We sell toys to families and want a remote-controlled astronaut robot for the next season: a white humanoid in a space suit, with its own remote.
It should look alive on the living-room floor and survive rough handling by children.

1. It glides forward and back at 0.2 m/s or more and turns on the spot, on hard indoor floors.
2. Each arm lifts itself from hanging to above shoulder height with 20 g in the hand, and stays up without power.
3. Children set the rest by hand: legs from straight to a deep skater's crouch, head, elbows and wrists. Both soles stay on the floor at every leg setting, and the pose holds.
4. Holding or forcing an arm, or blocking the feet, breaks nothing.
5. With empty hands and the drive blocked, it stands on a 10° slope, facing up or down it, in any pose.
6. It obeys the remote and a hand waved before its chest. It talks, plays tunes and lights up.
7. Standing straight with hanging arms it fits within 450 mm high, 200 mm wide and 150 mm deep.
8. Robot and remote together weigh at most 1.2 kg with cells.
9. The remote is at most 60 mm wide, for a child's hand.
10. Both run on AA cells (14.5 by 50.5 mm at most). The cells are reached only with a tool, and no loose fastener may come off with a cover. One switch cuts all power in the robot.
11. It is for ages six and up and must pass EN 71 and EN 62115.
12. We plan 100,000 a year. It is a cheap product, so cost weighs heavily. Processes and suppliers are open.

The designer's answer:

**What the robot has to carry**

I allow 220 g for both boots with their drives, 140 g for the legs, 395 g for the trunk with cells, 130 g for the arms and 50 g for the head: 935 g, or 9.2 N. Standing straight, the mass centre then lies about 190 mm up, roughly over the ankles. A 10° slope moves its line by 190 × tan 10° = 34 mm. That figure shapes the boots.

An arm held level needs 0.065 × 9.81 × 75 mm for itself and 0.02 × 9.81 × 137 mm for the load, together 0.075 N m at the shoulder.

**Gliding instead of stepping**

Real steps would need motors at the hips and a sideways sway: with the legs 70 mm apart, the mass centre must move at least 16 mm to stand over one boot's wheels. That means more motors, more cells and a robot that falls. Powered wheels hidden in the boots give gliding, and opposed boots turn it on the spot. Each boot has two 30 mm tyred wheels 20.5 mm behind the ankle and two 13 mm rollers 74.5 mm ahead of it.

Facing down the slope, 34 mm is well inside the rollers. Facing up, the wheels alone would let it go at about atan(20.5/190) = 6°. A skid under the heel, 1.5 mm above the floor and reaching 57 mm behind the ankle, catches it after 2.4° of rocking. The mass line then falls 190 × tan 12.4° = 42 mm back, well inside the skid.

**A crouch that keeps both soles down**

Six free leg joints would let a child set the soles at different angles, and wheels would lift. So the legs have one setting. A 5 mm square steel shaft ties the thighs, and two links in each leg make knee and ankle follow the hip. From -10 to 60° at the hip, the knee bends to about 43° and the ankle to 17°, so the trunk leans forward 60 - 43 + 17 = 34° at the deepest crouch.

There the upper body pulls with 0.575 × 9.81 × 70 mm × sin 34° = 0.22 N m, and about 0.45 N m with loaded arms held forward. O-rings squeezed in hips, knees and ankles hold it. I estimate 0.3 N m each, so the two hips alone give 0.6 N m. These joints are fitted dry, since grease would let the crouch sink.

The links run in a 2.4 mm gap between the halves' pin posts, so they are 2 mm thick. Moving a knee against its ring takes about 0.3 N m / 10 mm = 30 N. An ABS link 4.6 by 2 mm and 81 mm long buckles at about 11 N; steel of the same section takes over 900 N. They are stamped steel on 2.5 mm pins.

**The boot drive**

A 130-size motor lies across the foot, so plain spur gears reach the axle. A worm would be shorter, but it locks the wheels, and a child who pushes the robot would load its teeth. Four stages of 10 to 28 teeth give 2.8⁴ = 61.5 to 1. At 9,000 rpm the axle turns at 146 rpm, which is 0.23 m/s.

A motor that needs the full 7.5 V for this would miss 0.2 m/s once the cells sag below about 6.5 V. So the boot motors are wound for 11,000 rpm and throttled to 9,000 on fresh cells, which keeps 0.2 m/s down to about 5.3 V at the motor. The main board's diode and bridges drop some of the cells' voltage before that; how much has to be worked out. For the same torque they draw 11/9 of the current, so their limit is 0.75 A where the slower winding would have 0.61 A.

Rolling drag and a 0.3 s start take about 1.2 N, or 0.009 N m per boot, against 0.04 N m rated. With all the weight on one boot, skidding tyres ask 9.2 N × 0.8 × 15 mm = 0.11 N m, just under the peak of 0.12 N m. That peak puts 17 N on the last teeth, about 26 MPa in acetal 4.4 mm wide at module 0.5.

A rib 0.8 mm high round each rim sits in a groove of the tyre, against the side load of turning.

**Shoulders that hold, and let go**

Spur gears alone would let the arm sink when power stops. A single-start worm has a lead angle of atan(1.57/15.7) = 5.7°, below the friction angle of greased plastic on plastic, about 8.5° at a friction of 0.15, so it should hold. With stages of 2.8 and 3.2 behind its 28-tooth wheel the ratio is 251 and the arm turns at 35 rpm. Rated torque is 0.14 N m against the 0.075 needed.

A locked worm also means that a child forcing the arm would break teeth. The output gear is therefore pressed by a 27 N spring on to eight 30° ridges of a nylon disc. With friction of 0.3 it slips at 27 × 8 mm × tan 47° = 0.23 N m, with the worm's greased 0.15 at 0.17 N m. The higher figure is 18 N at the last teeth, about 17 MPa, and 10 N at the finer teeth before them, about 27 MPa.

After a slip the motor no longer knows where the arm is. A cam on the arm's own shaft closes a leaf switch near hanging, and moves are timed from there.

**Shells that trap everything**

At 100,000 a year the shells are injection moulded in ABS, with 2 mm walls and 1 to 2° of draft. Limbs split into inner and outer halves, so the axes of hips, knees, ankles and elbows lie along the mould's opening, and their journals, bores and pin posts need no slides. Front and back halves would put those bores crosswise. Screws enter from the inner side, where they show least. Trunk and head split front and back, and the trunk's seam closes round neck, pelvis and both shoulder shafts.

Gears, wheels, rollers and hip hubs are moulded acetal; worm and clutch disc are nylon, to run against acetal. Axles are cold headed, the hip shaft is sawn from square bar and springs are coiled. Motors, pins, O-rings, screws, switches and speaker are bought.

**Cells, boards and wires**

Five AA cells lie across the back and give 7.5 V. Four would give 6 V and fall below 0.2 m/s at 1.3 V a cell, even without the board's drop; a still faster winding would then ask more current of each motor. The door hooks in at the top, and its screw is captive.

A resettable fuse sits on the plus contact, ahead of all wiring, and a slide switch in the pelvis cuts everything. Plug and switch are rated 3 A, so the fuse trips at 2.7 A; one that trips at 3.9 A would let a lasting fault current overload them. It holds 1.2 A, and driving takes about 0.37 A for each boot and 0.3 A for the boards, 1.0 A together. Both arms add 0.6 A while they move, which the fuse bears only briefly. So on long drives the controller moves them for at most a tenth of the time, which heats the fuse like a steady √(0.9 × 1.0² + 0.1 × 1.6²) = 1.1 A. Long drives are to be tested, as warmth lowers what the fuse holds.

The main board limits a boot motor to 0.75 A and a shoulder motor to 0.74 A, 3.0 A for all four, and switches off one that stays at its limit for 0.5 s. With the boards that is 3.3 A, which plug and switch bear for so short a time. The fuse needs seconds to trip at that current.

Each boot's two wires run through the hollow hip hub beside the shaft, then behind the knee and ankle journals, with slack in thigh and shin. The lamp wires pass through the neck. On the chest, an infrared receiver between two emitters serves both remote and gestures.

**Putting it together**

Gearboxes are closed first. Each leg is built from the thigh down, and both are joined by the shaft and pelvis. Legs, arms and head are laid into the trunk's back half, the main board is screwed on and the leads are plugged in. The chest's two leads have service loops, so it can lie beside the robot while they are plugged. Four screws close the trunk and open it again for repair.

**Check against the brief**

1. Speed: met by calculation, 0.23 m/s on fresh cells and 0.2 m/s until the motors get less than about 5.3 V; speed on worn cells and turning are to be tested.
2. Arms: met by calculation, 0 to 130°, 0.14 N m against 0.075; holding without power is to be tested, as grease leaves the worm a small margin. In the deepest crouch a straight arm still rises to 130 - 34 = 96°, where a travel of 120° would end about 4° below level. The elbows stop at 65°: bent to 90°, a forearm's cuff would come in to 27 mm from the middle, where the ear stands out to 29 mm.
3. Poses: the linkage keeps both soles down; ring friction is to be tested.
4. Abuse: the clutch is there and the current limits are specified; to be tested.
5. Slope: missed in deep crouches, which roll away facing down. No pose should go over at 10°, to be tested. With boots 10 mm shorter at each end, I estimate that it would go over backward at 9.2° when leaning fully back without straight raised arms, and forward at about 9° in the deepest crouch with both arms straight forward. That missing degree is about 190 × (tan 10° - tan 9°) = 3.4 mm, and the rest of the 10 mm covers errors in my masses. The deepest crouch rolls away because the tyres then carry (10 - 3.4) / 95 = 7% of the weight and need tan 10° / 0.8 = 22% to hold it. For that the mass line must stay 0.22 × 95 = 21 mm behind the rollers. With both arms straight forward, which shifts it by 0.13 × 75 / 0.935 = 10 mm, it is only 74.5 - 34 - 10 = 30 mm behind them standing straight, so lesser crouches roll away too. So the rollers must turn stiffly, with a drag of 9.2 × sin 10° = 1.6 N together; with the 1.2 N of a start that asks 0.021 N m per boot, within the rated 0.04, and the rollers' grip on the floor is to be tested.
6. Remote, gestures, sound and light: speaker, windows, wiring and bare boards are drawn. The boards' parts and the software aren't in the model yet and must be designed, then tested.
7. Size: met, about 403 mm high over the crest, 164 wide and 143 deep, against 450, 200 and 150.
8. Mass: about 1,035 g estimated, of 1,200 g allowed; to be weighed.
9. Remote: met, 50 mm wide where 60 is the most.
10. Cells and switch: met. With 14.8 mm for each cell, 14.9 mm of depth and 56.2 mm between the contact plates, both bays take cells of 14.5 by 50.5 mm and their springs. A captive screw holds each door, and the robot's switch breaks its only plus lead.
11. Standards: to be tested.
12. Volume suits the moulds; not costed, so cost stays open until moulds, parts and assembly are priced.

Weak spots still open: the home switches close early, an estimated 17° (left) and 21° (right) before the arm hangs, so the controller must time the rest of the way. Without encoders, arm positions drift between homings; how often the arms must home is to be worked out.

**Rollers that still run too freely**

What brakes the rollers has to be worked out. Rubbing rings on their axles could do it, if they give at least the 1.6 N, leave the boot motors within their rating, at most 2 × 0.04 / 0.015 - 1.2 = 4.1 N, and don't wear slack. The tyres' grip sets a lower ceiling: on a level floor, the deepest crouch with both arms straight forward leaves them (6.6 + 34) / 95 = 43% of the weight, which allows 0.43 × 9.2 × 0.8 - 1.2 = 2.0 N. The extra motor current must also stay within what the fuse holds.

The model below has no such brake. That holds up its release, as the brief is missed without it.

design.py (build123d, millimetres) builds the pieces and their assembly, and ends with product, the parts list, where each made piece names the folder of its shop programs. Its other words: bodies: what moves as one, the first standing still; joins: how the copies of a body hold; joints: a tree, each at 0 in the pose drawn; holds_by: the pair that keeps a setting, or hand, or load; flexible: thin and springy; stops: copies that meet at the end of a range; loops: pins that close a linkage; couples: gears, screws, belts and cables; rolls: how it runs on the floor; cables: drawn only; order: each copy with the way it comes from, and how far; show: about six seconds of the product at work; along: threaded on before the wire is fixed; beside: lies by the product; bends: pressed aside as the other moves; yearly: how many are made in a year; spec: the ratings, loads, sizes and flows of such a product; drives: what moves each axis; tools: tool points with their payload. Part 1 of 4:

FILE: design.py
"""Remote-controlled astronaut robot toy, with its remote."""
import math
from functools import cache

from build123d import *


# ---------------------------------------------------------------- Skeleton
# Heights hold for the robot standing straight. x is its left, y its back.
ANKLE_HEIGHT, SHIN_LENGTH, THIGH_LENGTH = 44, 80, 76
HIP_HEIGHT = ANKLE_HEIGHT + SHIN_LENGTH + THIGH_LENGTH
LEG_OFFSET = 35
SHOULDER_HEIGHT, SHOULDER_OFFSET, SHOULDER_TILT = 308, 52, 8
UPPER_ARM_LENGTH, FOREARM_LENGTH = 53, 54
LEFT, RIGHT = 1, -1
SIDES = (LEFT, RIGHT)

HIP_ANGLE, NECK_ANGLE = 45, -8
SHOULDER_ANGLE = {LEFT: 41, RIGHT: 56}
ELBOW_ANGLE = {LEFT: 25, RIGHT: 60}
HIP_RANGE, SHOULDER_RANGE, ELBOW_RANGE = (-10, 60), (0, 130), (0, 65)
NECK_SWING, WRIST_SWING = 30, 90

# ---------------------------------------------------------------- Skins
# Rows: place along the part, its two edges at the seam, height of the first and of the second half, fullness, crest.
# A limb's rows run down from its upper joint; the edges are front and back, the halves outer and inner.
THIGH = ((0, -16.5, 16.5, 14.5, 15.5, 4), (14, -17, 19.5, 16, 15.5, 4), (30, -19.5, 22, 16.5, 15.5, 4), (48, -21.5, 21, 16.3, 15.5, 4),
         (60, -20, 17, 15.5, 15, 4), (68, -17, 13.5, 14.2, 14.2, 4), (76, -16, 12.5, 14, 14, 4))
SHIN = ((-15, -20, 20, 17.8, 17.8, 4.6), (0, -21.5, 20.5, 17.8, 17.8, 4.4), (12, -22, 22.5, 18.3, 18, 4), (30, -20.5, 25, 19.5, 18.5, 3.6),
        (50, -20.3, 24, 20, 19, 3.5), (64, -21.9, 22.5, 19.6, 19.4, 3.5), (80, -23.3, 21, 19.3, 19.3, 3.5), (93, -23.3, 20, 19.3, 19.3, 3.5))
FOOT = ((-23, -27.5, 25, 22.8, 22.8, 4.2, 0), (-12, -29, 26.5, 23, 23, 4.2, 0), (-6, -35, 29, 23.2, 23.2, 4, 0.05), (-1, -48, 31.5, 23.4, 23.4, 3.6, 0.14),
        (4, -62, 37.5, 23.6, 23.6, 3.4, 0.22), (12, -77, 46.5, 24, 24, 3.3, 0.27), (24, -84, 54, 24.6, 24.6, 3.3, 0.31), (41.5, -83, 57.5, 25.5, 25.5, 3.3, 0.32))
UPPER_ARM = ((0, -18.5, 18.5, 15.5, 12.5, 3), (10, -18.5, 18.5, 15.5, 12.5, 3), (22, -17, 17, 14.2, 12.2, 3), (32, -14.5, 14.5, 12.4, 11.8, 3.2),
             (42, -13.2, 13.2, 11.4, 11.3, 3.6), (53, -12.5, 12.5, 11, 11, 4))
FOREARM = ((-14, -15.5, 15.5, 14.8, 14.8, 4.6), (0, -16.5, 16.5, 14.8, 14.8, 4.4), (14, -18, 18, 15.6, 15.2, 3.6), (30, -19, 18.5, 16.2, 15.6, 2.8),
           (44, -18, 17.5, 15.6, 15, 2.6), (51, -16, 16, 14.2, 14, 2.5), (54, -14, 14, 12.8, 12.8, 2.4))
GLOVE = ((0.4, -11.5, 11.5, 10.5, 10, 2.4), (6, -13, 13, 10, 9, 2.8), (14, -14.5, 14.5, 9.5, 8, 3.2), (20, -14.8, 14.8, 8, 7, 3.4), (24, -14.5, 14.5, 6.2, 5, 3.8))
PELVIS = ((-23, -26.5, 22.5, 18.3, 18.3, 5), (-8, -26.5, 22.5, 18.3, 18.3, 5), (6, -24.5, 22.5, 18.3, 18.3, 5))
# The trunk's rows run up from the floor; the edges are the two sides, the halves front and back.
TORSO = ((225, -31, 31, 29, 26, 3.2), (240, -34, 34, 34, 29, 3.2), (260, -36, 36, 37.5, 30, 3.2), (285, -38, 38, 38.5, 30.5, 3.2),
         (305, -37.5, 37.5, 37, 30.5, 3.2), (320, -35.5, 35.5, 32, 28.5, 3.1), (329, -33, 33, 26.5, 25, 3), (333, -30, 30, 22, 21.5, 2.9))
HELMET = ((341, -19, 19, 27.5, 19, 2.6), (345, -22, 22, 31, 23, 2.7), (354, -24.3, 24.3, 33, 27, 2.7), (369, -24.8, 24.8, 33.8, 29, 2.7),
          (381, -24.3, 24.3, 33.2, 28, 2.7), (391, -22.5, 22.5, 31, 24.5, 2.7))
# Depth of the round end before the first and after the last row; 0 is a flat end, None an open one.
ENDS = {THIGH: (16.5, 13), SHIN: (None, None), FOOT: (None, 0), UPPER_ARM: (19, 12.5), FOREARM: (None, 0), GLOVE: (0, 0), PELVIS: (0, 16),
        TORSO: (0, 0), HELMET: (0, 9)}
UPRIGHT = (TORSO, HELMET)
OUTER, INNER = FRONT, BACK = 0, 1

# ---------------------------------------------------------------- Moulding and fastening
WALL, BOX_WALL, RIB = 2, 1.6, 1.3
DRAFT, PIN_DRAFT, SKIN_DRAFT, SHUT_DRAFT = 1, 0.6, 2, 3.5
CORNER, BOX_CORNER, ROOT_CORNER = WALL / 2, BOX_WALL / 2, 0.5  # radii between walls, and at the roots of ribs and bosses
CLEAR_OF = 45  # a height that lies outside every half shell
SCREW_D, SCREW_LENGTH, SCREW_HOLE, SCREW_PILOT = 2.6, 10, 2.9, 2.05  # thread-forming, for plastics
VISOR_PILOT = 2.3  # wider, as polycarbonate cracks round a tight screw
POST_D, WELL_D, WELL_BORE, SOCKET_DEPTH = 5.5, 8, 5.6, 1  # a post of one half enters the end of a screw well of the other
SEAT_THICK = 2.5  # under a screw's head
SCREW_SEAT = SOCKET_DEPTH + SEAT_THICK
DOOR_SCREW_LENGTH, DOOR_SCREW_HEAD, DOOR_SCREW_NECK, DOOR_SCREW_HOLE = 9, 4.8, (1.9, 2.5), 2.2  # countersunk and captive
PIN_D, PIN_LENGTH, PIN_HOLE, PIN_SEAT, PIN_PRESS, PIN_POST = 2, 16, 2.1, 2.04, 1.95, 3.9  # ISO 2338
LEAD_IN = 0.4  # at the mouth of every seat and bore
JOURNAL_D, JOURNAL_BORE, RUNNING_GAP, RING_PAD_D = 8.3, 8.6, 0.3, 18.4  # knee, ankle and elbow
LARGE_RING, HIP_RING, SMALL_RING = (20, 2), (20, 1.5), (12, 1.5)  # friction O-rings, bore and cord; they and their joints are fitted dry
ELBOW_STOP, KNEE_STOP, ANKLE_STOP = (7.2, 3.2, 8, (45, 225)), (8.2, 4.2, 10, (-6, 150)), (15.8, 6.4, 8, (182,))  # lugs in slots: radius, width, half arc, angles
FACE_SQUEEZE, SHANK_SQUEEZE = 0.2, 0.15  # shares of the cord

# ---------------------------------------------------------------- Legs
KNEE, ANKLE, ELBOW = (THIGH_LENGTH, 0), (SHIN_LENGTH, 0), (UPPER_ARM_LENGTH, 0)
HUB_CRANK, SHIN_CRANK, THIGH_CRANK, FOOT_CRANK = (10.6, 65), (15.5, 52), (7.5, -73), (19, -76)  # link pins: radius, angle from straight down
LINK_THICK, LINK_WIDTH, LINK_EYE, LINK_HOLE, LINK_POST = 2, 4.6, 6.6, 2.6, 5.6
LINK_PIN_D, LINK_PIN_SEAT, LINK_PIN_PRESS = 2.5, 2.54, 2.45  # ISO 2338
LINK_FACE = LINK_THICK / 2 + 0.2
HIP_FACE, HIP_FLANGE, HUB_D, HUB_BORE, HUB_FLAT, HUB_KEY, HUB_FLANGE_D, HUB_FLANGE_THICK = 16, 12.4, HIP_RING[0], 14.6, 8.8, 7, 26, 3.5
HUB_SCREWS, HUB_WINDOW, HUB_WIRES, HUB_PIN_DEPTH, HIP_STOP_ARC = ((0, 6.7), (0, -6.7)), (14, 8.2), -5.6, 11.5, 24  # a JST PH plug passes the window
HIP_SHAFT, HIP_SHAFT_CORNER, HIP_SHAFT_PRESS, HIP_SHAFT_DEPTH, HIP_RING_SEAT = 5, 0.3, 0.04, 12, 1.7  # square bar
KNEE_FACE, KNEE_EAR, KNEE_SEAT = 14.3, 12.5, 18.4
ANKLE_FACE, ANKLE_SEAT = 19.6, 24.8
TONGUE_LEAN = 0.9  # the shin's end in the boot recedes so far toward the seam, where the mould shuts along it
HIP_DISC, HIP_DISC_SEAT = (29, 0.5), 17
HIP_DISC_D, KNEE_DISC_D, ANKLE_DISC_D, ELBOW_DISC_D = 36, 27, 41, 24
THIGH_SCREWS, SHIN_SCREWS, FOOT_SCREWS = ((21, -9), (44, -11)), ((13, -16), (23, 15), (51, -6.5)), ((24, -61), (8.5, 27))
INSTEP_TRIM = ((8, -63.5, 1), (1, -50, 1), (8, -41, 12), (24.5, -22, 1), (29, -25, 1), (21.5, -54, 8))
PELVIS_PANEL = ((-15.5, 14), (10.5, 7.5), (11, -1), (-16, -1))  # front panels, seen from the front: place along the part, and to its side
THIGH_PANEL = ((6.5, 10), (35.5, 8), (36, -1), (6, -1))  # raised, as a recess there would be an undercut
SHIN_GUARD, SHIN_FLUTE = ((14, -32), (14, -16.5), (58, -16.5, 3), (58, -32)), ((31, -9, 1), (33, -2, 1), (61, -7, 1), (62, -13, 1))
FLUTE_RIBS, TOE_CAP = range(40, 59, 3), ((5, -90), (5, -76), (28, -76, 8), (37, -67), (37, -90))
SKID, SKID_GAP, SKID_HALF = (50.5, 57.1), 1.5, 5  # under the heel, against tipping
TRIM_PEGS, TRIM_PEG_D, TRIM_THICK, OVERLAY_GAP = ((11, -51), (17, -41)), 2.4, 1.3, 0.15
PELVIS_FACE = LEG_OFFSET - HIP_FACE - RUNNING_GAP
PELVIS_SCREWS = ((-14, -18.6), (-15, 14.6))
PELVIS_NECK, PELVIS_FLANGE, PELVIS_NECK_SIDE = 13, 16, 12  # half sizes
SWITCH_AT, SWITCH_SIZE, SLIDER, SWITCH_TRAVEL, SWITCH_PITCH = (-1.5, 17.2), (12.7, 6.4, 6.6), 3, 3, 4.7

# ---------------------------------------------------------------- Gearing
MODULE, OUTPUT_MODULE, PRESSURE_ANGLE, SHIFT, TOOTH_THINNING = 0.5, 0.8, 20, 0.3, 0.05
PINION_TEETH, WHEEL_TEETH, OUTPUT_TEETH = 10, 28, 32
WHEEL_FACE, PINION_FACE, GEAR_PLAY = 2.5, 5, 0.15
GEAR_LENGTH, STAGE = WHEEL_FACE + PINION_FACE, WHEEL_TEETH / PINION_TEETH
CENTRES, OUTPUT_CENTRES = MODULE * (PINION_TEETH + WHEEL_TEETH) / 2, OUTPUT_MODULE * (PINION_TEETH + OUTPUT_TEETH) / 2
MOTOR_D, MOTOR_FLATS, MOTOR_LENGTH, MOTOR_BOSS, MOTOR_NUB, MOTOR_SHAFT = 20, 15, 25, (6, 1.6), (10, 2), (2, 9.5)  # 130 size

# ---------------------------------------------------------------- Foot drive: X runs from the axle to the motor, Z across the foot
TYRE_D, RIM_D, TYRE_INSET, WHEEL_WIDTH, AXLE_HOLE = 30, 25, 0.9, 5.5, 3.15
TYRE_BORE, RIM_RIB_HEIGHT, RIM_RIB_FACES = RIM_D - 0.6, 0.8, (2.5, 3.9)
AXLE_D, AXLE_WHEEL_SEAT, AXLE_GEAR_SEAT, AXLE_COLLAR, AXLE_PRESS = 3, 2.4, 3.6, (5, 1), 0.08
AXLE_AT, DRIVE_SLOPE = (ANKLE_HEIGHT - TYRE_D / 2, 20.5), 6
FOOT_GEARS = ((CENTRES, -6.6), (2 * CENTRES, -9.8), (3 * CENTRES, -14.5))  # place and underside of each double gear
FOOT_PINS = (-11.7, -14.5, -16.5)  # where their pins start
FOOT_MOTOR, MOTOR_PINION_LENGTH = (4 * CENTRES, -6), 4.5
AXLE_GEAR_AT, AXLE_GEAR_FACE, AXLE_GEAR_LENGTH = -3.5, 4.4, 5.9
CUP_WALL, CUP_PLAY, CUP_RIB_PLAY, CUP_RIB_ASIDE = 1.15, 0.1, 0.01, 4.5
FOOT_BOX = ((-16.8, -9.6, 9), (26, -9.6, 3), (30, -11.8, 3), (47, -11.8, 3), (56, -4, 4), (56, 4, 4), (47, 11.8, 3), (30, 11.8, 3), (26, 9.6, 3), (-16.8, 9.6, 9))
FOOT_BOX_SEAM, FOOT_BOX_MEET, FOOT_BOX_TOP, FOOT_BOX_SIDE, FOOT_BOX_BULGE = -9, -3, 5.2, 12.8, 17.5
FOOT_BOX_SCREWS, FOOT_BOX_LUGS, LUG_POST_D, LUG_PEG_D = ((-11.7, 0), (51.2, 0)), ((19, -12.4), (58.8, 0)), 5, 2.7
WHEEL_AT = FOOT_BOX_SIDE + RUNNING_GAP
ROLLER_D, ROLLER_WIDTH, ROLLER_AXLE, ROLLER_GAP = 13, 6, (3, 26), 1
ROLLER_AT = (ANKLE_HEIGHT - ROLLER_D / 2, -74.5)

# ---------------------------------------------------------------- Shoulder drive: X runs down from the shoulder axis, Z outward
BOX_INSET, BOX_HALF, BOX_END, BOX_LOW, BOX_HIGH = 40, 15.6, 59.9, 9.2, 14.2
SHOULDER_BOX = ((-BOX_HALF, -BOX_HALF, 15.4), (BOX_END, -BOX_HALF, 3), (BOX_END, BOX_HALF, 3), (-BOX_HALF, BOX_HALF, 15.4))
SHOULDER_BOX_SCREWS = ((17, 11.6), (39, -11.6), (53, -11.6))
WORM_WHEEL_AT = (OUTPUT_CENTRES + math.sqrt(CENTRES ** 2 - 6 ** 2), -6)
STAGE_GEAR_AT, STAGE_GEAR_UNDER, STAGE_GEAR_LENGTH = (OUTPUT_CENTRES, 0), 3.4, 8
SHOULDER_PINS = ((STAGE_GEAR_AT, -3), (WORM_WHEEL_AT, -5))
OUTPUT_UNDER, OUTPUT_FACE, OUTPUT_HUB, OUTPUT_HUB_UNDER = 6.9, 4.5, 12, 5.2
CLUTCH_D, CLUTCH_FACE, CLUTCH_STEM, CAP_D = 19, 9.4, 6.5, 16.4
CLUTCH_TEETH, CLUTCH_TOOTH, CLUTCH_FLANK, CLUTCH_RIDGE = 8, 0.6, 30, (6.8, 9.2)  # number, height, slope in degrees, inner and outer radius
CLUTCH_SPRING = {"wire": 1.2, "outer": 15, "active_coils": 3, "free_length": 20, "fitted_length": 10}
CLUTCH_SEAT = OUTPUT_UNDER - CLUTCH_SPRING["fitted_length"]
SHOULDER_MOTOR, WORM_START, WORM_LENGTH, WORM_PITCH_D = (33.2, 3.4), 2.2, 10, 5
HOME_SWITCH, HOME_PEG, HOME_LEAF, HOME_RIB_HEIGHT = (10.2, 16.5, 10, 14, 4.8), (14.3, 12), (11, 0.2), 1.2
HOME_LEAF_END, HOME_CONTACT, HOME_GAP = -5, (-4.5, -3.5), 0.4

# ---------------------------------------------------------------- Arms: heights count from the upper arm's seam
ARM_FACE, SHAFT_FLANGE, SHAFT_START, SHAFT_END = 13, (16, -18, -16.1), -33, -5
DRIVE_HEX, ARM_KEY_FLAT, ARM_BOSS_D, ARM_PAD_D, SHAFT_JOURNAL, CAM_RADIUS = 8, 3.3, 13, 25, 12, 11.9
UPPER_ARM_SCREWS, FOREARM_SCREWS, HAND_SCREWS = ((18, 0), (34, 0)), ((24, -7), (39, 6)), ((13, 0),)
ELBOW_FACE, ELBOW_EAR, ELBOW_SEAT = 11.5, 12, 15.6
WRIST_BORE, WRIST_WALL, WRIST_FLANGE, WRIST_LUG = 14.5, 3.2, 18, (4, 11)
FINGER_PITCH, FINGER_TIPS = 6.8, (40, 41.5, 40.5, 38)
FINGER_CURL = ((19, 0, 5.6, 0), (24.6, 0, 5.4, 0), (29.5, -0.2, 4.9, 1.2), (35.5, -2.6, 4.8, 1.6), (42.5, -9.8, 5.6, 2))  # place, side, back and belly at each knuckle
THUMB_ROOT, THUMB_ANGLE, THUMB_LENGTH = (7, -9), -32, 23

# ---------------------------------------------------------------- Trunk and head: X to the left, Y up, Z out of the seam
TORSO_SCREWS, TORSO_MEET = ((-23, 233), (23, 233), (-21, 323.6), (21, 323.6)), 6
BREASTPLATE, PLATE_RISE = ((27, 327, 3), (25, 290), (21, 266), (25, 256, 2), (15, 234.5, 2)), 0.8
FLANK_RIBS = ((229, 19), (233.5, 19), (238, 20), (242.5, 22), (247, 24))  # the grooves between them: height, and where each starts
CHEST_PANEL, PANEL_THICK = ((22, 324, 2.5), (17.5, 298), (15, 280, 25), (7, 266, 3)), 1.5
PANEL_BORDER, VENT_BARS = ((19.6, 322, 2), (15.8, 298.4, 2)), range(275, 295, 3)
CHEST_VENT = ((15.6, 296, 0.8), (13.3, 280.5, 20), (7.8, 270.5, 0.6), (5.8, 271.6, 0.6), (10.8, 281.5, 18), (12.6, 296, 0.8))
BUTTONS = ((0, 261, 12, 5), (0, 253.5, 8, 7), (0, 241, 11, 8), (-11, 230.5, 9, 4), (11, 230.5, 9, 4), (0, 230.5, 2.6, 5))  # place and size
WINDOW_HEIGHT, WINDOW_PITCH, WINDOW_D, WINDOW_SEAT = 311, 7.2, 5.4, 34
WINDOW_FLANGE_D, WINDOW_TOP, LIGHT_PIPE, SHIELD_TUBE = 5.9, 4.6, (3.6, 26.4), (8, 6.1)
CHEST_CUPS, CHEST_CUP_FACE, PANEL_PEG = ((-16.2, WINDOW_HEIGHT), (16.2, WINDOW_HEIGHT)), 22, (0, 270.2)
SPEAKER_HEIGHT, SPEAKER_D, SPEAKER_SEAT, SPEAKER_DEPTH, SOUND_SLOTS = 285, 29, 35, 5, (-2.8, 0, 2.8)
CLAMP_SCREWS, CLAMP_FACE, CLAMP_THICK, CLAMP_PILOT_DEPTH = ((-19.5, SPEAKER_HEIGHT), (19.5, SPEAKER_HEIGHT)), 28.3, 3.4, 7.2
CLAMP_DRAW = 0.25  # the clamp's ends stand so far off their posts until the screws draw them down
CRADLES = ((24, BOX_HIGH), (50, BOX_LOW))  # ribs round each shoulder drive: place along it, and its height there
BACKPACK, BACKPACK_DECK, BAY_HEIGHT = (-31.5, 31.5, 233, 329.5, 8), 35, 281
DOOR, DOOR_SCREW, DOOR_HOOKS = (-30, 30, 234.5, 324.5, 6), (0, 238.8), (-8, 8)
BELT, BELT_UNDER = ((19, -30.5, 6), (33, -14, 10), (33, 14, 10), (20, 27, 8)), 217
COLLAR, COLLAR_TOP, COLLAR_PEGS, COLLAR_PEG_D = ((14.4, 14.4, 14), (14.4, -14, 2), (23, -14, 5), (27.5, 2, 12), (20, 20.5, 12)), 340.5, (-21.5, 21.5), 2.4
NECK_D, NECK_SHANK, NECK_FLANGE, NECK_LUG = 27, LARGE_RING[0], (26, 327, 329.2), (6, 16)
HELMET_SCREWS, HELMET_MEET = ((0, 391), (-12, 349), (12, 349)), 10
VISOR, VISOR_THICK, VISOR_FRAME = ((18.5, 392.5, 8), (18.5, 355.5, 5), (11, 349.5, 5)), 2, ((21.3, 395, 10), (21.8, 353, 7), (13, 343, 5))
HELMET_SEAMS = (364, 388)  # from the visor's frame back to the ears
VISOR_CUPS, VISOR_CUP_FACE = ((-11, 370), (11, 370)), 17
CREST, CREST_TOP, CREST_PEG_D = (-9, 9, -27.5, 7, 4), 403.2, 3
EAR_HEIGHT, EAR_RING_D, EAR_D, EAR_SEAT, EAR_RING_THICK = 369, 36, 29, 25, 3.2
EAR_BARB, EAR_BARB_AT = 0.45, 1.9  # two on each ear, at the seam

# ---------------------------------------------------------------- Cells and boards
CELL_D, CELL_LENGTH, CELL_PIP, CELL_PITCH, BAY_DEPTH = 14.3, 50.3, (5.1, 1.2), 14.8, 14.9  # IEC LR6 (AA)
ROBOT_CELLS, REMOTE_CELLS = 5, 2
BAY_UNDER = BACKPACK_DECK - BAY_DEPTH - BOX_WALL
CELL_SPRING = {"wire": 0.5, "outer": 5, "active_coils": 3.5, "free_length": 8.5, "fitted_length": 5}
PLATE_THICK, PLATE_WIDTH, PLATE_HEIGHT, PLATE_TAB, DIMPLE = 0.4, 12, 13, (2.4, 4.2), (3.8, 0.9)
PLATE_FACE, CELL_AXIS = (DIMPLE[1] + CELL_LENGTH + CELL_SPRING["fitted_length"]) / 2, 7.3  # the axis counts from the bay's floor
PLATE_BARB, PLATE_PLAY = 0.4, 0.27
HOOK_WIDTH, HOOK_TOE = 6, 2.4
BOARD_THICK, BOARD_HOLE = 1.6, 2.9
MAIN_BOARD, MAIN_BOARD_AT, MAIN_BOARD_HOLES, BOARD_POST_D = (46, 56), (0, 264, 18.5), ((0, -12.5), (0, 14)), 6
# JST PH, but XH (3 A) for the battery and ZH for the speaker: the middle of the pins, and the turn from facing down. The chest's two leads plug in from the top.
# Only like leads have like plugs: two pins for the feet, three for the light, four for the shoulders, five for the sensor board.
SOCKETS = {"battery": (0, -19, 0), "left foot": (17.5, -21.7, 0), "right foot": (-17.5, -21.7, 0), "left shoulder": (16.7, 3.5, 90), "right shoulder": (-16.7, 3.5, -90),
           "light": (-11, 21.7, 180), "sensor": (13, 12.5, 0), "speaker": (-18, 12.5, 0)}
PH_SOCKET, XH_SOCKET, TOP_SOCKET_HEIGHT = (2, 6.3, 2.6), (2.5, 9.2, 3.3), 8  # pitch, reach of the mouth, height of the wires
ZH_PITCH = 1.5
WIRE_D, BATTERY_WIRE_D = 0.9, 1.3
FUSE, FUSE_BODY, FUSE_FOOT = (21, 4, 0.2), (11, 5.2, 0.8), 2.2  # a strap with nickel tabs, one of them bent up
SENSOR_BOARD, SENSOR_PADS = (39, 15), [(2.4 * k, -5.7) for k in (2, 1, 0, -1, -2)]
LIGHT_BOARD, LIGHT_PADS, TAG_SLOT = (29, 16), ((5, -5.8), (-5, -5.8)), (3.2, 1)
REMOTE_BOARD = ((21.5, -48, 2), (21.5, 51, 2), (15, 51, 1), (15, 58.5, 1.5), (3.4, 58.5, 1), (3.4, 54.5, 1))
REMOTE_BOARD_HOLES = ((-8.4, 29.5), (8.4, 29.5))

# ---------------------------------------------------------------- Remote: X to the right, Y up, Z out of its face
REMOTE, REMOTE_FRONT, REMOTE_DECK = (-25, 25, -63, 63, 10), 5.8, 18.4
KEY_PANEL, PANEL_RECESS, KEY_TOP, KEY_PLAY = (-22, 22, -43.5, 50, 0.8), 0.5, 7.4, 0.25
CLUSTER_AT, CLUSTER_KEY = 29.5, ((3, 16.3, 1.5), (20, 16.3, 3), (20, 3, 3), (9.3, 3, 1.5), (7.4, 9, 6), (3, 12, 1.5))
WIDE_KEY, KEY_ROWS, KEY_COLUMN = (1.8, 19.4, -4, 7), (-17.5, -35.3), 13.8
EAR_SLOT, PILOT_LAMP, HOME_RING = (0, 54.5), (-12, 54.5), (0, -52)
REMOTE_SCREWS, REMOTE_MEET = ((-18.6, -55.5), (18.6, -55.5), (-18.6, 55.5), (18.6, 55.5)), 3.8
REMOTE_BAY, REMOTE_DOOR, REMOTE_DOOR_SCREW = -14.3, (-18, 18, -54, 21, 4), (0, -49.5)
SWITCH_HEIGHT, MAT_THICK, EMITTER_D, EMITTER_AT, LEAD_PITCH = 1.5, 1, 5, 55, 2.54
REMOTE_BOARD_AT = BAY_DEPTH + BOX_WALL - REMOTE_DECK
REMOTE_PLACE, REMOTE_YAW = (-150, -60), 20


# ================================================================ Sculpted bodies

def smooth(rows, count):
    """Rows at even steps, on curves that pass through the given ones without overshooting them."""
    steps = [math.hypot(b[0] - a[0], max(abs(v - u) for u, v in zip(a[1:5], b[1:5]))) for a, b in zip(rows, rows[1:])]
    rates = [[(v - u) / h for u, v in zip(a, b)] for a, b, h in zip(rows, rows[1:], steps)]
    slopes = [rates[0], *([2 * p * q / (p + q) if p * q > 0 else 0 for p, q in zip(a, b)] for a, b in zip(rates, rates[1:])), rates[-1]]
    out = []
    for i in range(count):
        s, k = i * sum(steps) / (count - 1), 0
        while k < len(steps) - 1 and s > steps[k]:
            s, k = s - steps[k], k + 1
        t, h = s / steps[k], steps[k]
        out.append([(1 + 2 * t) * (1 - t) ** 2 * a + t * (1 - t) ** 2 * h * p + t * t * (3 - 2 * t) * b + t * t * (t - 1) * h * q
                    for a, b, p, q in zip(rows[k], rows[k + 1], slopes[k], slopes[k + 1])])
    return out


def round_end(row, depth):
    """Rows that close a body over that depth beyond the row."""
    x, y0, y1, first, second, n, crest = row
    middle, out = (y0 + y1) / 2, []
    for angle in (75, 60, 48, 36, 27, 19, 12):
        along, across = math.cos(math.radians(angle)), math.sin(math.radians(angle))
        high = (1 - along ** n) ** (1 / n)
        out.append((x + depth * along, middle + (y0 - middle) * across, middle + (y1 - middle) * across, first * high, second * high, n, crest))
    return out


@cache
def profile(rows, wall):
    """The rows of a skin, closely spaced, at that depth under it (above it, if negative)."""
    start, end = ENDS[rows]
    full = [(*row, 0)[:7] for row in rows]
    fine = smooth((round_end(full[0], -start)[::-1] if start else []) + full + (round_end(full[-1], end) if end else []), 400)
    if not wall:
        return fine
    first, last = fine[0][0] + max(wall, 0) * (start is not None), fine[-1][0] - max(wall, 0) * (end is not None)
    way, out = math.copysign(1, wall), []
    for x in (first + (last - first) * (1 - math.cos(math.pi * k / 120)) / 2 for k in range(121)):
        near = [(row, math.sqrt(max(wall ** 2 - (row[0] - x) ** 2, 0))) for row in fine if abs(row[0] - x) <= abs(wall) + 1e-6]
        sizes = [sign * way * min(sign * way * row[i] - reach for row, reach in near) for i, sign in ((1, -1), (2, 1), (3, 1), (4, 1))]
        out.append([x, *sizes, *max(near, key=lambda pair: pair[1])[0][5:]])
    if wall > 0:
        out[0][0] -= start is None
        out[-1][0] += end is None
    return out


def section(x, y0, y1, high, n, crest, base, rake):
    """Half a rounded outline across X, standing on the seam. It leans in for draft, and rake tips its plane."""
    middle, half = (y0 + y1) / 2, (y1 - y0) / 2
    lean, rise, points = min(math.tan(math.radians(SKIN_DRAFT)) * high, 0.3 * half), high - base, []
    for k in range(17):
        c, s = math.cos(k * math.pi / 16), math.sin(k * math.pi / 16) * (0 < k < 16)
        u, v = (w / (abs(c) ** n + s ** n) ** (1 / n) for w in (c, s))
        points.append(Vector(x + rake * (base + rise * v), middle + (half - lean * v) * (u + crest * (1 - u * u)), base + rise * v))
    ways = [Vector(way * rake * rise, -lean, way * rise) * (math.pi / 16) for way in (1, -1)]
    return Wire([Edge.make_spline(points, ways, parameters=list(range(17)), scale=False), Edge.make_line(points[-1], points[0])])


@cache
def body(rows, half, wall=0):
    """One half of a skin, above its seam at z = 0; with a wall, what lies that deep under the skin, reaching past the seam."""
    laid = smooth(profile(rows, wall), 26)
    first, last = profile(rows, 0)[0][0], profile(rows, 0)[-1][0]
    rake = lambda x: math.tan(math.radians(DRAFT)) * (1 - 2 * (x - first) / (last - first))
    solid = Solid.make_loft([section(*row[:3], row[3 + half], *row[5:], -0.5 * bool(wall), rake(row[0])) for row in laid])
    return solid.rotate(Axis.Z, 90) if rows in UPRIGHT else solid


@cache
def hollow(rows, half):
    """The room in one half of a skin, with a radius between the skin and each flat end."""
    room = body(rows, half, WALL)
    arches = (room.edges() - room.edges().filter_by(GeomType.LINE)).filter_by(lambda edge: edge.bounding_box().max.Z > 0).sort_by(Axis.Y if rows in UPRIGHT else Axis.X)
    return room.fillet(CORNER, [arch for arch, end in zip(arches, ENDS[rows]) if end == 0])


def height(rows, half, at, wall=0):
    """How far the skin, or what lies that deep under it, stands above the seam at that point."""
    x, y = at[::-1] if rows in UPRIGHT else at
    _, y0, y1, *highs, n, crest = min(profile(rows, wall), key=lambda row: abs(row[0] - x))
    across = (2 * y - y0 - y1) / (y1 - y0 - math.tan(math.radians(SKIN_DRAFT)) * highs[half] * 2)
    u = (1 - math.sqrt(1 - 4 * crest * (across - crest))) / (2 * crest) if crest > 1e-3 else across
    return highs[half] * max(1 - abs(u) ** n, 0) ** (1 / n)


# ================================================================ Drafted features

def polar(radius, angle, about=(0, 0)):
    return about[0] + radius * math.cos(math.radians(angle)), about[1] + radius * math.sin(math.radians(angle))


def outline(corners, z=0, inset=0):
    """A closed wire through corners (x, y) or (x, y, radius), moved inward by inset."""
    points = [Vector(*corner[:2], z) for corner in corners]
    hand = math.copysign(1, sum(a.cross(b).Z for a, b in zip(points, points[1:] + points[:1])))
    spots = []
    for k, corner in enumerate(corners):
        a, b = (points[k] - points[k - 1]).normalized(), (points[(k + 1) % len(points)] - points[k]).normalized()
        turn = math.atan2(a.cross(b).Z, a.dot(b))
        left = Vector(-a.Y - b.Y, a.X + b.X).normalized()
        tip = points[k] + left * (hand * inset / math.cos(turn / 2))
        if len(corner) > 2 and corner[2]:
            radius = corner[2] - inset * hand * math.copysign(1, turn)
            run = radius * abs(math.tan(turn / 2))
            spots.append((tip - a * run, tip + left * math.copysign(radius / math.cos(turn / 2) - radius, turn), tip + b * run))
        else:
            spots.append((tip,))
    edges = []
    for spot, following in zip(spots, spots[1:] + spots[:1]):
        if len(spot) > 1:
            edges.append(Edge.make_three_point_arc(*spot))
        if (following[0] - spot[-1]).length > 1e-4:
            edges.append(Edge.make_line(spot[-1], following[0]))
    return Wire(edges)


def slab(corners, z0, z1, draft=DRAFT, inset=0):
    """An outline, true to size at z0, drawn to z1 and narrowing on its way (widening, if the draft is negative)."""
    if not draft:
        return Solid.extrude(Face(outline(corners, z0, inset)), (0, 0, z1 - z0))
    return Solid.make_loft([outline(corners, z0, inset), outline(corners, z1, inset + abs(z1 - z0) * math.tan(math.radians(draft)))], ruled=True)


def level(shape, z):
    """The edges of a shape that lie at that height."""
    return shape.edges().filter_by(lambda edge: all(abs((edge @ t).Z - z) < 1e-3 for t in (0, 0.5, 1)))


def tub(corners, z0, z1, radius, draft=DRAFT, inset=0):
    """A slab with a radius round its far end."""
    solid = slab(corners, z0, z1, draft, inset)
    return solid.fillet(radius, level(solid, z1))


def stepped_tub(corners, z0, step, radius, inset=0):
    """A tub with two heights. step: its place along X, the height before it and behind it, and the radius at its foot."""
    x, first, second, foot = step
    lean, (a, b) = (second - first) * math.tan(math.radians(DRAFT)), (foot, radius + 0.2)[::1 if second > first else -1]
    side = [(-99, z0 - 1), (99, z0 - 1), (99, second), (x + max(lean, 0), second, b), (x + min(lean, 0), first, a), (-99, first)]
    solid = (slab(corners, z0, max(first, second) + 1, inset=inset) & Plane.XZ.location * slab(side, -50, 50, 0)).solid()
    return solid.fillet(radius, level(solid, first).filter_by(Axis.X))


def rooted(feature, z, radius=ROOT_CORNER, way=1):
    """A boss, rib or wall with a radius round its root, where it runs up (way = 1) or down into a flat wall at that height."""
    size = feature.bounding_box()
    face, margin = z + way * radius / 50, radius + 0.2
    joined = feature + slab(box(size.min.X - margin, size.max.X + margin, size.min.Y - margin, size.max.Y + margin), face, face + way * 0.3, 0)
    return joined.fillet(radius, [edge for edge in level(joined, face) if size.min.X - 0.1 < edge.center().X < size.max.X + 0.1 and size.min.Y - 0.1 < edge.center().Y < size.max.Y + 0.1])


def peg(at, d, z0, z1, draft=DRAFT):
    """A round feature, d across at z0, narrowing toward z1 (widening, if the draft is negative)."""
    plane, length = Plane(origin=(*at, z0), x_dir=(0.6, 0.8, 0), z_dir=(0, 0, z1 - z0)), abs(z1 - z0)
    if not draft:
        return Solid.make_cylinder(d / 2, length, plane)
    return Solid.make_cone(d / 2, d / 2 - length * math.tan(math.radians(draft)), length, plane)


def box(x0, x1, y0, y1, radius=0):
    return [(x0, y0, radius), (x1, y0, radius), (x1, y1, radius), (x0, y1, radius)]


def strip(a, b, width, rounded=False):
    """The corners of a rib or slot from a to b."""
    angle = math.degrees(math.atan2(b[1] - a[1], b[0] - a[0]))
    reach, corner, radius = (width / math.sqrt(2), 135, width / 2) if rounded else (width / 2, 90, 0)
    return [(*polar(reach, angle + turn, end), radius) for end, turn in ((a, corner), (a, -corner), (b, corner - 180), (b, 180 - corner))]


def sector(inner, outer, middle, half):
    """The corners of a piece of a ring, that many degrees to each side of its middle."""
    return [polar(inner, middle - half), *(polar(outer, middle + k * half) for k in (-1, 0, 1)), polar(inner, middle + half), polar(inner, middle)]


def both_sides(corners):
    """An outline from its right half."""
    return [*corners, *((-x, *rest) for x, *rest in reversed(corners) if x)]


def turned(points, axis=Axis.Z):
    """A solid of revolution from (radius, place along the axis) points."""
    plane = Plane(origin=axis.position, z_dir=axis.direction, x_dir=(0, 0, -1) if abs(axis.direction.Z) < 0.5 else (1, 0, 0))
    return Solid.revolve(Face(Wire.make_polygon([plane.from_local_coords((r, 0, along)) for r, along in points])), 360, axis)


def upright(at):
    return Axis((*at, 0), (0, 0, 1))


def relief(rows, half, rise, *outlines):
    """Panels that stand out of the skin within those outlines."""
    return [body(rows, half, -rise) & slab(corners, 0, CLEAR_OF) for corners in outlines]


def grooves(rows, half, depth, *outlines):
    """What recesses of those outlines take out of the skin."""
    return [slab(corners, 1, CLEAR_OF, -PIN_DRAFT) - body(rows, half, depth) for corners in outlines]


def front_panel(rows, half, rise, corners):
    """A panel that stands out of a limb's front, across its seam."""
    return body(rows, half, -rise) & slab(box(-50, 100, -50, -10), 0, CLEAR_OF, 0) & Plane.XZ.location * slab(corners, 5, 50, 0)


def bosses(spots, wells, meet=0, top=CLEAR_OF):
    """Screw wells, or the posts that enter them; the two halves meet at that height."""
    return [peg(at, WELL_D, meet, top, -PIN_DRAFT) if wells else peg(at, POST_D, meet - SOCKET_DEPTH, top, -PIN_DRAFT) for at in spots]


def well_hole(at, meet=0, thick=SEAT_THICK):
    """The socket for a post, the screw's hole, and the well for its head."""
    socket, seat, flare = POST_D / 2 + 0.1, meet + SOCKET_DEPTH + thick, math.tan(math.radians(PIN_DRAFT))
    return turned([(0, meet - 1), (socket + 0.15, meet - 1), (socket, meet + SOCKET_DEPTH), (SCREW_HOLE / 2, meet + SOCKET_DEPTH), (SCREW_HOLE / 2, seat),
                   (WELL_BORE / 2, seat), (WELL_BORE / 2 + flare * (CLEAR_OF - seat), CLEAR_OF), (0, CLEAR_OF)], upright(at))


def pilot(at, mouth, floor, d=SCREW_PILOT):
    """The cored hole that a screw cuts its thread in, with a lead-in."""
    way, r = math.copysign(1, floor - mouth), d / 2
    end = r - abs(floor - mouth) * math.tan(math.radians(PIN_DRAFT))
    return turned([(0, mouth - way * 0.1), (r + 0.4, mouth - way * 0.1), (r, mouth + way * 0.3), (end, floor), (0, floor)], upright(at))


def screw_holes(rows, half, spots, wells, meet=0):
    tip = meet - SOCKET_DEPTH
    return [well_hole(at, meet) if wells else pilot(at, tip, min(height(rows, half, at, WALL) - 0.3, tip + 18)) for at in spots]


def fork_pivot(half, face, ringed):
    """One ear's share of a pivot: a journal that ends in the screw's well or post, and a pad. The friction ring under one ear presses the tongue on to the other."""
    journal = [] if half == INNER else [turned([(0, face - 4), (JOURNAL_D / 2 - LEAD_IN, face - 4), (JOURNAL_D / 2, face - 4 + LEAD_IN), (JOURNAL_D / 2 + 0.05, face + 1), (0, face + 1)])]
    pad = peg((0, 0), RING_PAD_D, face + RUNNING_GAP, CLEAR_OF, -DRAFT) if half == ringed else peg((0, 0), JOURNAL_D + 4, face, CLEAR_OF, -DRAFT)
    return [*bosses([(0, 0)], half == INNER), *journal, pad]


def fork_holes(half, top):
    """The screw goes in from the inner side. The outer ear's journal is cored from both ends, and takes the disc's peg."""
    floor = top - 6.5
    return [well_hole((0, 0))] if half == INNER else [pilot((0, 0), -SOCKET_DEPTH, floor - 1.2), peg((0, 0), WELL_BORE - 0.05, floor, CLEAR_OF, -PIN_DRAFT)]


def link_post(at, way):
    """The post for one end of a link's pin, with a gusset on that side along the limb."""
    (x, y), start = at, LINK_FACE + 0.3
    rib = lambda z: outline(box(x, x + way * (2 + (z - start) * math.tan(math.radians(20))), y - 1 - (z - start) / 90, y + 1 + (z - start) / 90), z)
    return [peg(at, LINK_POST, LINK_FACE, CLEAR_OF, -PIN_DRAFT), Solid.make_loft([rib(start), rib(CLEAR_OF)], True)]


def arc_slot(centre, radius, width, first, last, face, z0, z1, draft=DRAFT):
    """That wide at the height of the face, and widening upward."""
    ends = []
    for z in (z0, z1):
        with BuildSketch(Plane.XY.offset(z)) as slot:
            with BuildLine():
                path = CenterArc(centre, radius, first, last - first)
            SlotArc(path, width + 2 * (z - face) * math.tan(math.radians(draft)))
        ends.append(slot.sketch.face().outer_wire())
    return Solid.make_loft(ends, ruled=True)


def stop_lugs(stop, face, deep, z1, inset=0):
    """The lugs inside a fork's ear, which reach that deep past the tongue's face; with an inset, their cores."""
    radius, width, arc, angles = stop
    return [arc_slot((0, 0), radius, width - 2 * inset, at - arc, at + arc, face, face - deep, z1, -DRAFT if inset else DRAFT) for at in angles]


def stop_slots(stop, centre, span, face, z0, play=0.25):
    """The slots in which those lugs turn through that span of degrees."""
    radius, width, arc, angles = stop
    reach = arc - math.degrees(0.2 / radius)
    return [arc_slot(centre, radius, width + 2 * play, at - reach + min(span), at + reach + max(span), face, z0, face + 2) for at in angles]


def seat_hole(at, d, mouth, floor, lead=LEAD_IN):
    """A straight hole with a lead-in at its mouth."""
    way, r = math.copysign(1, floor - mouth), d / 2
    return turned([(0, mouth - way * 0.1), (r + lead + 0.1, mouth - way * 0.1), (r, mouth + way * lead), (r, floor), (0, floor)], upright(at))


def pin_hole(at, face, floor):
    return seat_hole(at, PIN_SEAT, face, floor, 0.3)


def link_pin_hole(rows, half, at):
    """A narrower core goes on from the pin's seat to the wall."""
    floor = PIN_LENGTH / 2 + 0.1
    return seat_hole(at, LINK_PIN_SEAT, LINK_FACE, floor) + peg(at, 1.9, floor - 1, height(rows, half, at, WALL) - 0.3, PIN_DRAFT)


def ring_groove(at, ring, face):
    """The groove in a face for a friction ring, which stands proud of it."""
    middle, half, floor = (ring[0] + ring[1]) / 2, ring[1] * 0.62, face + RUNNING_GAP - (1 - FACE_SQUEEZE) * ring[1]
    return turned([(middle - half, floor), (middle + half, floor), (middle + half + 0.05, face + 1), (middle - half - 0.05, face + 1)], upright(at))


def shank_groove(ring, bore, along):
    """Profile points of the groove in a neck for a friction ring that rubs in that bore."""
    floor, half = bore / 2 - (1 - SHANK_SQUEEZE) * ring[1], ring[1] * 0.62
    return [(bore / 2 - 0.15, along - half - 0.1), (floor, along - half), (floor, along + half), (bore / 2 - 0.15, along + half + 0.1)]


def above_seam(solid):
    return solid & slab(box(-500, 500, -500, 500), 0, CLEAR_OF, 0)


def mirrored(part):
    return mirror(part, Plane.XY)


# ================================================================ Legs

def disc(d, high):
    """A stepped cap over a joint, with a hollow peg that is cemented into the limb."""
    r, spigot = d / 2, WELL_BORE / 2 - 0.05
    with BuildPart() as cap:
        with BuildSketch(Plane.XZ):
            with BuildLine():
                Polyline((r - 1.6, high), (0.74 * r, high + 0.2), (0.7 * r, high - 0.5), (0.5 * r, high - 0.5), (0.45 * r, high + 0.3), (0, high + 0.6),
                         (0, high - 1.5), (spigot - 1.2, high - 1.5), (spigot - 1.1, -3.5), (spigot - 0.3, -3.5), (spigot, -3.1), (spigot + 0.05, 0),
                         (spigot + 1.5, 0), (spigot + 1.6, high - 2), (r - 1.7, high - 2), (r - 1.6, 0), (r, 0), (r - 0.1, high - 1.5))
                RadiusArc((r - 0.1, high - 1.5), (r - 1.6, high), -1.6)
            make_face()
        revolve(axis=Axis.Z)
    return cap.part


def make_hip_disc():
    return disc(HIP_DISC_D, 3.2)


def make_knee_disc():
    return disc(KNEE_DISC_D, 3.4)


def make_ankle_disc():
    return disc(ANKLE_DISC_D, 3)


def make_elbow_disc():
    return disc(ELBOW_DISC_D, 2.8)


def square(side, radius):
    return box(-side / 2, side / 2, -side / 2, side / 2, radius)


def hip_shaft_socket():
    """The shaft is pressed into its last 3 mm, which have no draft"""
    corners, floor = square(HIP_SHAFT - HIP_SHAFT_PRESS, HIP_SHAFT_CORNER), HIP_SHAFT_DEPTH + 0.2
    return [slab(corners, floor - 3, floor, 0), slab(corners, floor - 3, 0, -PIN_DRAFT), slab(corners, 0, 0.6, 45, -0.6)]


def hip_bore():
    """With a counterbore that squeezes the friction ring on to the hub"""
    r, seat, step = HUB_D / 2 + 0.15, HUB_D / 2 + (1 - SHANK_SQUEEZE) * HIP_RING[1], HIP_FACE - HIP_RING_SEAT
    return turned([(0, HIP_FLANGE - 1), (r, HIP_FLANGE - 1), (r, step), (seat, step), (seat, HIP_FACE - LEAD_IN), (seat + LEAD_IN + 1, HIP_FACE + 1), (0, HIP_FACE + 1)])


@cache
def thigh_half(half):
    pin, wells = polar(*THIGH_CRANK, KNEE), half == INNER
    with BuildPart() as room:
        add(body(THIGH, half, WALL))
        if half == OUTER:
            add(peg(HIP_DISC, HIP_DISC_D - 9, 6, HIP_DISC_SEAT - WALL))
            add([peg(HIP_DISC, WELL_D, HIP_DISC_SEAT - 5.3, CLEAR_OF, -DRAFT), slab(strip((14, 6), (14, 19), RIB), LINK_FACE, CLEAR_OF, -PIN_DRAFT)], mode=Mode.SUBTRACT)
            keeper = sector(HUB_CRANK[0] - 0.3, HUB_CRANK[0] + 0.9, HUB_CRANK[1] + sum(HIP_RANGE) / 2, 38)  # keeps the hub's pin in
            add([slab(keeper, PIN_LENGTH - HUB_PIN_DEPTH + RUNNING_GAP, CLEAR_OF, -PIN_DRAFT), slab(square(HIP_SHAFT + 2 * WALL, WALL), 0, CLEAR_OF, -PIN_DRAFT)], mode=Mode.SUBTRACT)
        else:
            add(peg((0, 0), HUB_FLANGE_D + 0.9, 6, HIP_FACE - WALL))
            add([peg((0, 0), HUB_FLANGE_D + 2, HIP_FLANGE + GEAR_PLAY, CLEAR_OF, -DRAFT),
                 slab(sector(HUB_D / 2 + 0.9, 14.2, -90, HIP_STOP_ARC), HIP_FLANGE - HUB_FLANGE_THICK, HIP_FACE - 1, -PIN_DRAFT)], mode=Mode.SUBTRACT)
        add([*bosses(THIGH_SCREWS, wells), *link_post(pin, -1)], mode=Mode.SUBTRACT)
    with BuildPart() as shell:
        add(body(THIGH, half))
        add(relief(THIGH, half, 0.8, box(42, 49, -30, -15.5, 1.5), box(52, 59, -30, -14, 1.5)))  # ribs above the knee
        add(front_panel(THIGH, half, 0.7, THIGH_PANEL))
        add(peg(KNEE, 23.4, 4, KNEE_FACE))
        add(peg(HIP_DISC, HIP_DISC_D - 5, 6, HIP_DISC_SEAT) if half == OUTER else peg((0, 0), HUB_FLANGE_D + 4.2, 6, HIP_FACE))
        add(room.part, mode=Mode.SUBTRACT)
        if not wells:
            add(bosses(THIGH_SCREWS, wells, top=2))
        add([*screw_holes(THIGH, half, THIGH_SCREWS, wells), link_pin_hole(THIGH, half, pin), seat_hole(KNEE, JOURNAL_BORE, KNEE_FACE, 9)], mode=Mode.SUBTRACT)
        if half == OUTER:
            add([peg(HIP_DISC, WELL_BORE, HIP_DISC_SEAT - 3.8, 20, -PIN_DRAFT), *hip_shaft_socket(), ring_groove(KNEE, SMALL_RING, KNEE_FACE)], mode=Mode.SUBTRACT)
        else:
            add([hip_bore(), *stop_slots(KNEE_STOP, KNEE, KNEE_RANGE, KNEE_FACE, 2)], mode=Mode.SUBTRACT)
        # The slot for both links and the motor wires
        add(slab([(53.5, 30), (53.5, 5), (THIGH_LENGTH + 5.5, 5), (THIGH_LENGTH + 3, -12.5), (100, -16), (100, 30)], -1, LINK_FACE + 1.2) - peg(pin, LINK_POST + 0.6, -2, 4, 0),
            mode=Mode.SUBTRACT)
    return shell.part


@cache
def knee_pad(half):
    """On the inner side it gives way to a screw's well; its edge is thin there, and rounded."""
    if half == OUTER:
        return relief(SHIN, half, 1, [(-9, -32), (-9, -14.5), (9, -14.5, 6), (23, -19, 3), (23, -32)])
    thin = (13, -20), (23, -20.5)
    pad = relief(SHIN, half, 1, [(-9, -32), (-9, -15), (8, -15, 4), *thin, (23, -32)])[0].solid()
    return pad.fillet(0.25, pad.edges().filter_by_position(Axis.X, thin[0][0] + 1, thin[1][0] - 1).sort_by(Axis.Z)[-1:])

def shin_half(half):
    pin, wells, r, ankles = polar(*SHIN_CRANK), half == INNER, KNEE_EAR, [-end for end in ANKLE_RANGE]
    with BuildPart() as room:
        add(body(SHIN, half, WALL))
        add([*bosses(SHIN_SCREWS, wells), *fork_pivot(half, KNEE_FACE, OUTER), *link_post(pin, 1), *(stop_lugs(KNEE_STOP, KNEE_FACE, 3.2, KNEE_SEAT) if half == INNER else []),
             *stop_slots(ANKLE_STOP, ANKLE, ankles, ANKLE_FACE, ANKLE_FACE - 3.2, WALL)], mode=Mode.SUBTRACT)
    with BuildPart() as shell:
        add(body(SHIN, half))
        add(knee_pad(half))
        add(relief(SHIN, half, 0.5, SHIN_GUARD))
        add([peg((0, 0), 2 * r + 1.4, 14, KNEE_SEAT), peg(ANKLE, RING_PAD_D + 0.2, 15, ANKLE_FACE)])
        add(room.part, mode=Mode.SUBTRACT)
        if half == OUTER:
            add(bosses([*SHIN_SCREWS, (0, 0)], wells, top=2))
            flute, dimple = grooves(SHIN, half, 0.6, SHIN_FLUTE, box(22, 28, -1, 5, 2.9))
            add([flute - [slab(box(x, x + 1.8, -20, 5), 0, CLEAR_OF) for x in FLUTE_RIBS], dimple], mode=Mode.SUBTRACT)
        add([*screw_holes(SHIN, half, SHIN_SCREWS, wells), *fork_holes(half, KNEE_SEAT), link_pin_hole(SHIN, half, pin), seat_hole(ANKLE, JOURNAL_BORE, ANKLE_FACE, 14),
             *stop_slots(ANKLE_STOP, ANKLE, ankles, ANKLE_FACE, 14), *([ring_groove(ANKLE, SMALL_RING, ANKLE_FACE)] if half == INNER else [])], mode=Mode.SUBTRACT)
        add([slab([(-30, -40), (-5, -40), (-4, -r - 0.3, 1.5), (-r + 0.2, -r + 0.8, r - 4.6), (-r + 0.2, r - 1, r - 2.5), (5, r + 0.5, 1.5), (5.5, 40), (-30, 40)], -1, 25),
             slab([(110, -40), (SHIN_LENGTH - 6.5, -40), (SHIN_LENGTH - 6, -14, 3), (SHIN_LENGTH + 10.5, -9, 8), (SHIN_LENGTH + 10.5, 8, 8), (SHIN_LENGTH + 2.5, 14, 3),
                   (SHIN_LENGTH + 2, 40), (110, 40)], -1, 25, SHUT_DRAFT, -TONGUE_LEAN)], mode=Mode.SUBTRACT)  # knee ears and ankle tongue
    return shell.part


def in_foot(at):
    """A point of the foot's gearbox, in the foot."""
    return polar(math.hypot(*at), math.degrees(math.atan2(at[1], at[0])) - 90 - DRIVE_SLOPE, AXLE_AT)


@cache
def foot_half(half):
    pin, wells, lugs, sole = polar(*FOOT_CRANK), half == INNER, [in_foot(at) for at in FOOT_BOX_LUGS], FOOT[-1][0]
    lug_face, roller_face = 0.1 - FOOT_BOX_SEAM, ROLLER_WIDTH + 0.5 + RUNNING_GAP
    with BuildPart() as room:
        add(hollow(FOOT, half))
        if half == OUTER:
            add(peg((0, 0), ANKLE_DISC_D - 8, 17, ANKLE_SEAT - WALL))
        add([*bosses(FOOT_SCREWS, wells), *fork_pivot(half, ANKLE_FACE, INNER), *link_post(pin, 1), peg(ROLLER_AT, 6.4, roller_face, CLEAR_OF, -PIN_DRAFT),
             *(peg(at, LUG_POST_D, lug_face, CLEAR_OF, -PIN_DRAFT) for at in lugs), *(peg(at, LUG_PEG_D, lug_face - 4, lug_face + 1, -PIN_DRAFT) for at in lugs)], mode=Mode.SUBTRACT)
        add(stop_lugs(ANKLE_STOP, ANKLE_FACE, 3.2, ANKLE_SEAT), mode=Mode.SUBTRACT)
        add(stop_lugs(ANKLE_STOP, ANKLE_FACE, 4, ANKLE_FACE + 0.4, WALL))
    with BuildPart() as shell:
        add(body(FOOT, half))
        add(relief(FOOT, half, 0.8, [(sole - 7.5, -90), (sole - 7.5, -46, 3), (sole - 5, -42, 3), (sole - 5, 60), (sole - 1, 60), (sole - 1, -90)]))  # welt and toe bumper
        add(relief(FOOT, half, 0.4, TOE_CAP))
        add(slab([(sole - 1, SKID[0]), (ANKLE_HEIGHT - SKID_GAP, sum(SKID) / 2, 2), (ANKLE_HEIGHT - SKID_GAP, SKID[1], 0.8), (sole - 1, SKID[1])], 0, SKID_HALF))
        if half == OUTER:
            add(peg((0, 0), ANKLE_DISC_D - 4, 19.5, ANKLE_SEAT))
        add(room.part, mode=Mode.SUBTRACT)
        if not wells:
            add(bosses([*FOOT_SCREWS, (0, 0)], wells, top=2))
        add([*screw_holes(FOOT, half, FOOT_SCREWS, wells), *fork_holes(half, ANKLE_SEAT), link_pin_hole(FOOT, half, pin),
             seat_hole(ROLLER_AT, ROLLER_AXLE[0] + 0.2, roller_face, ROLLER_AXLE[1] / 2 + 0.5),
             *(peg(at, TRIM_PEG_D + 0.1, height(FOOT, half, at) - 4, 30, 0) for at in TRIM_PEGS)], mode=Mode.SUBTRACT)
        add([slab([(-40, -60), (-9, -60), (-10.5, -19, 6), (-20.3, -10, 12), (-20.3, 11, 14), (-6.5, 20.5, 4), (-6, 50), (-40, 50)], -1, 30, SHUT_DRAFT),  # collar
             slab(box(sole - 4.1, sole + 3, AXLE_AT[1] - 13.7, AXLE_AT[1] + 13.7), -1, WHEEL_AT + WHEEL_WIDTH + 0.7, SHUT_DRAFT),
             peg(ROLLER_AT, ROLLER_D + 2 * ROLLER_GAP, -1, roller_face - 0.1, SHUT_DRAFT)], mode=Mode.SUBTRACT)
    return shell.part


@cache
def instep_trim():
    with BuildPart() as under:
        add(body(FOOT, OUTER, -OVERLAY_GAP))
        add([peg(at, TRIM_PEG_D, height(FOOT, OUTER, at) - 2.6, CLEAR_OF, 0) for at in TRIM_PEGS], mode=Mode.SUBTRACT)
    with BuildPart() as trim:
        add(relief(FOOT, OUTER, OVERLAY_GAP + TRIM_THICK, INSTEP_TRIM))
        add(under.part, mode=Mode.SUBTRACT)
    return trim.part


def hub_key(play, z0, z1, draft=PIN_DRAFT):
    """The end of the hip hub: five sides of a hexagon, so that it goes in one way only."""
    corner = (HUB_FLAT + play) / math.cos(math.radians(30))
    return peg((0, 0), HUB_D - 0.3 + 2 * play, z0, z1, -draft) & slab([*(polar(corner, angle) for angle in (-90, -30, 30, 90)), (-2 * (HUB_FLAT + play), 0)], z0, z1, -draft)


def make_hip_hub():
    """Stands on the end of its key. The flange holds the thigh, its notch gives both stops, and the crank takes the thigh link's pin.
    The hip shaft and the foot motor's lead pass through its bore"""
    crank = HUB_CRANK[0]
    flange = HUB_KEY + RUNNING_GAP + HIP_FACE - HIP_FLANGE
    top, seam = flange + HUB_FLANGE_THICK, flange + HIP_FLANGE
    notch = (HIP_RANGE[1] - HIP_RANGE[0]) / 2 + HIP_STOP_ARC + 0.2
    with BuildPart() as hub:
        add([hub_key(0, 0, HUB_KEY), peg((0, 0), HUB_D, HUB_KEY, flange, -PIN_DRAFT), peg((0, 0), HUB_FLANGE_D, flange, top)])
        add(slab(sector(7, 20, 180, notch), flange, top + 1, 0) - peg((0, 0), HUB_D + 0.8, flange - 1, top + 2, 0), mode=Mode.SUBTRACT)
        add(slab(box(-8, 8, HUB_FLANGE_D / 2 - 0.7, HUB_FLANGE_D), flange, top + 1, -DRAFT), mode=Mode.SUBTRACT)  # a flat for the gate's scar
        add(slab([(x, y, 1) for x, y in sector(crank - 2.6, crank + 2.3, 0, 27)], flange + 1, seam - LINK_FACE, PIN_DRAFT))
        add(peg((0, 0), HUB_BORE, -1, top + 1, -PIN_DRAFT) - [peg(at, POST_D - 0.5, -1, flange, PIN_DRAFT) for at in HUB_SCREWS], mode=Mode.SUBTRACT)
        add([*(pilot(at, 0, SCREW_LENGTH - WALL + 1) for at in HUB_SCREWS), seat_hole((crank, 0), LINK_PIN_PRESS, seam - LINK_FACE, seam - HUB_PIN_DEPTH, 0.3)], mode=Mode.SUBTRACT)
    return hub.part


def make_hip_shaft():
    """Ties the two thighs, so that both soles stay on the floor at every setting of the hips"""
    with BuildPart() as shaft:
        with BuildSketch():
            RectangleRounded(HIP_SHAFT, HIP_SHAFT, HIP_SHAFT_CORNER)
        extrude(amount=LEG_OFFSET + HIP_SHAFT_DEPTH, both=True)
    return shaft.part
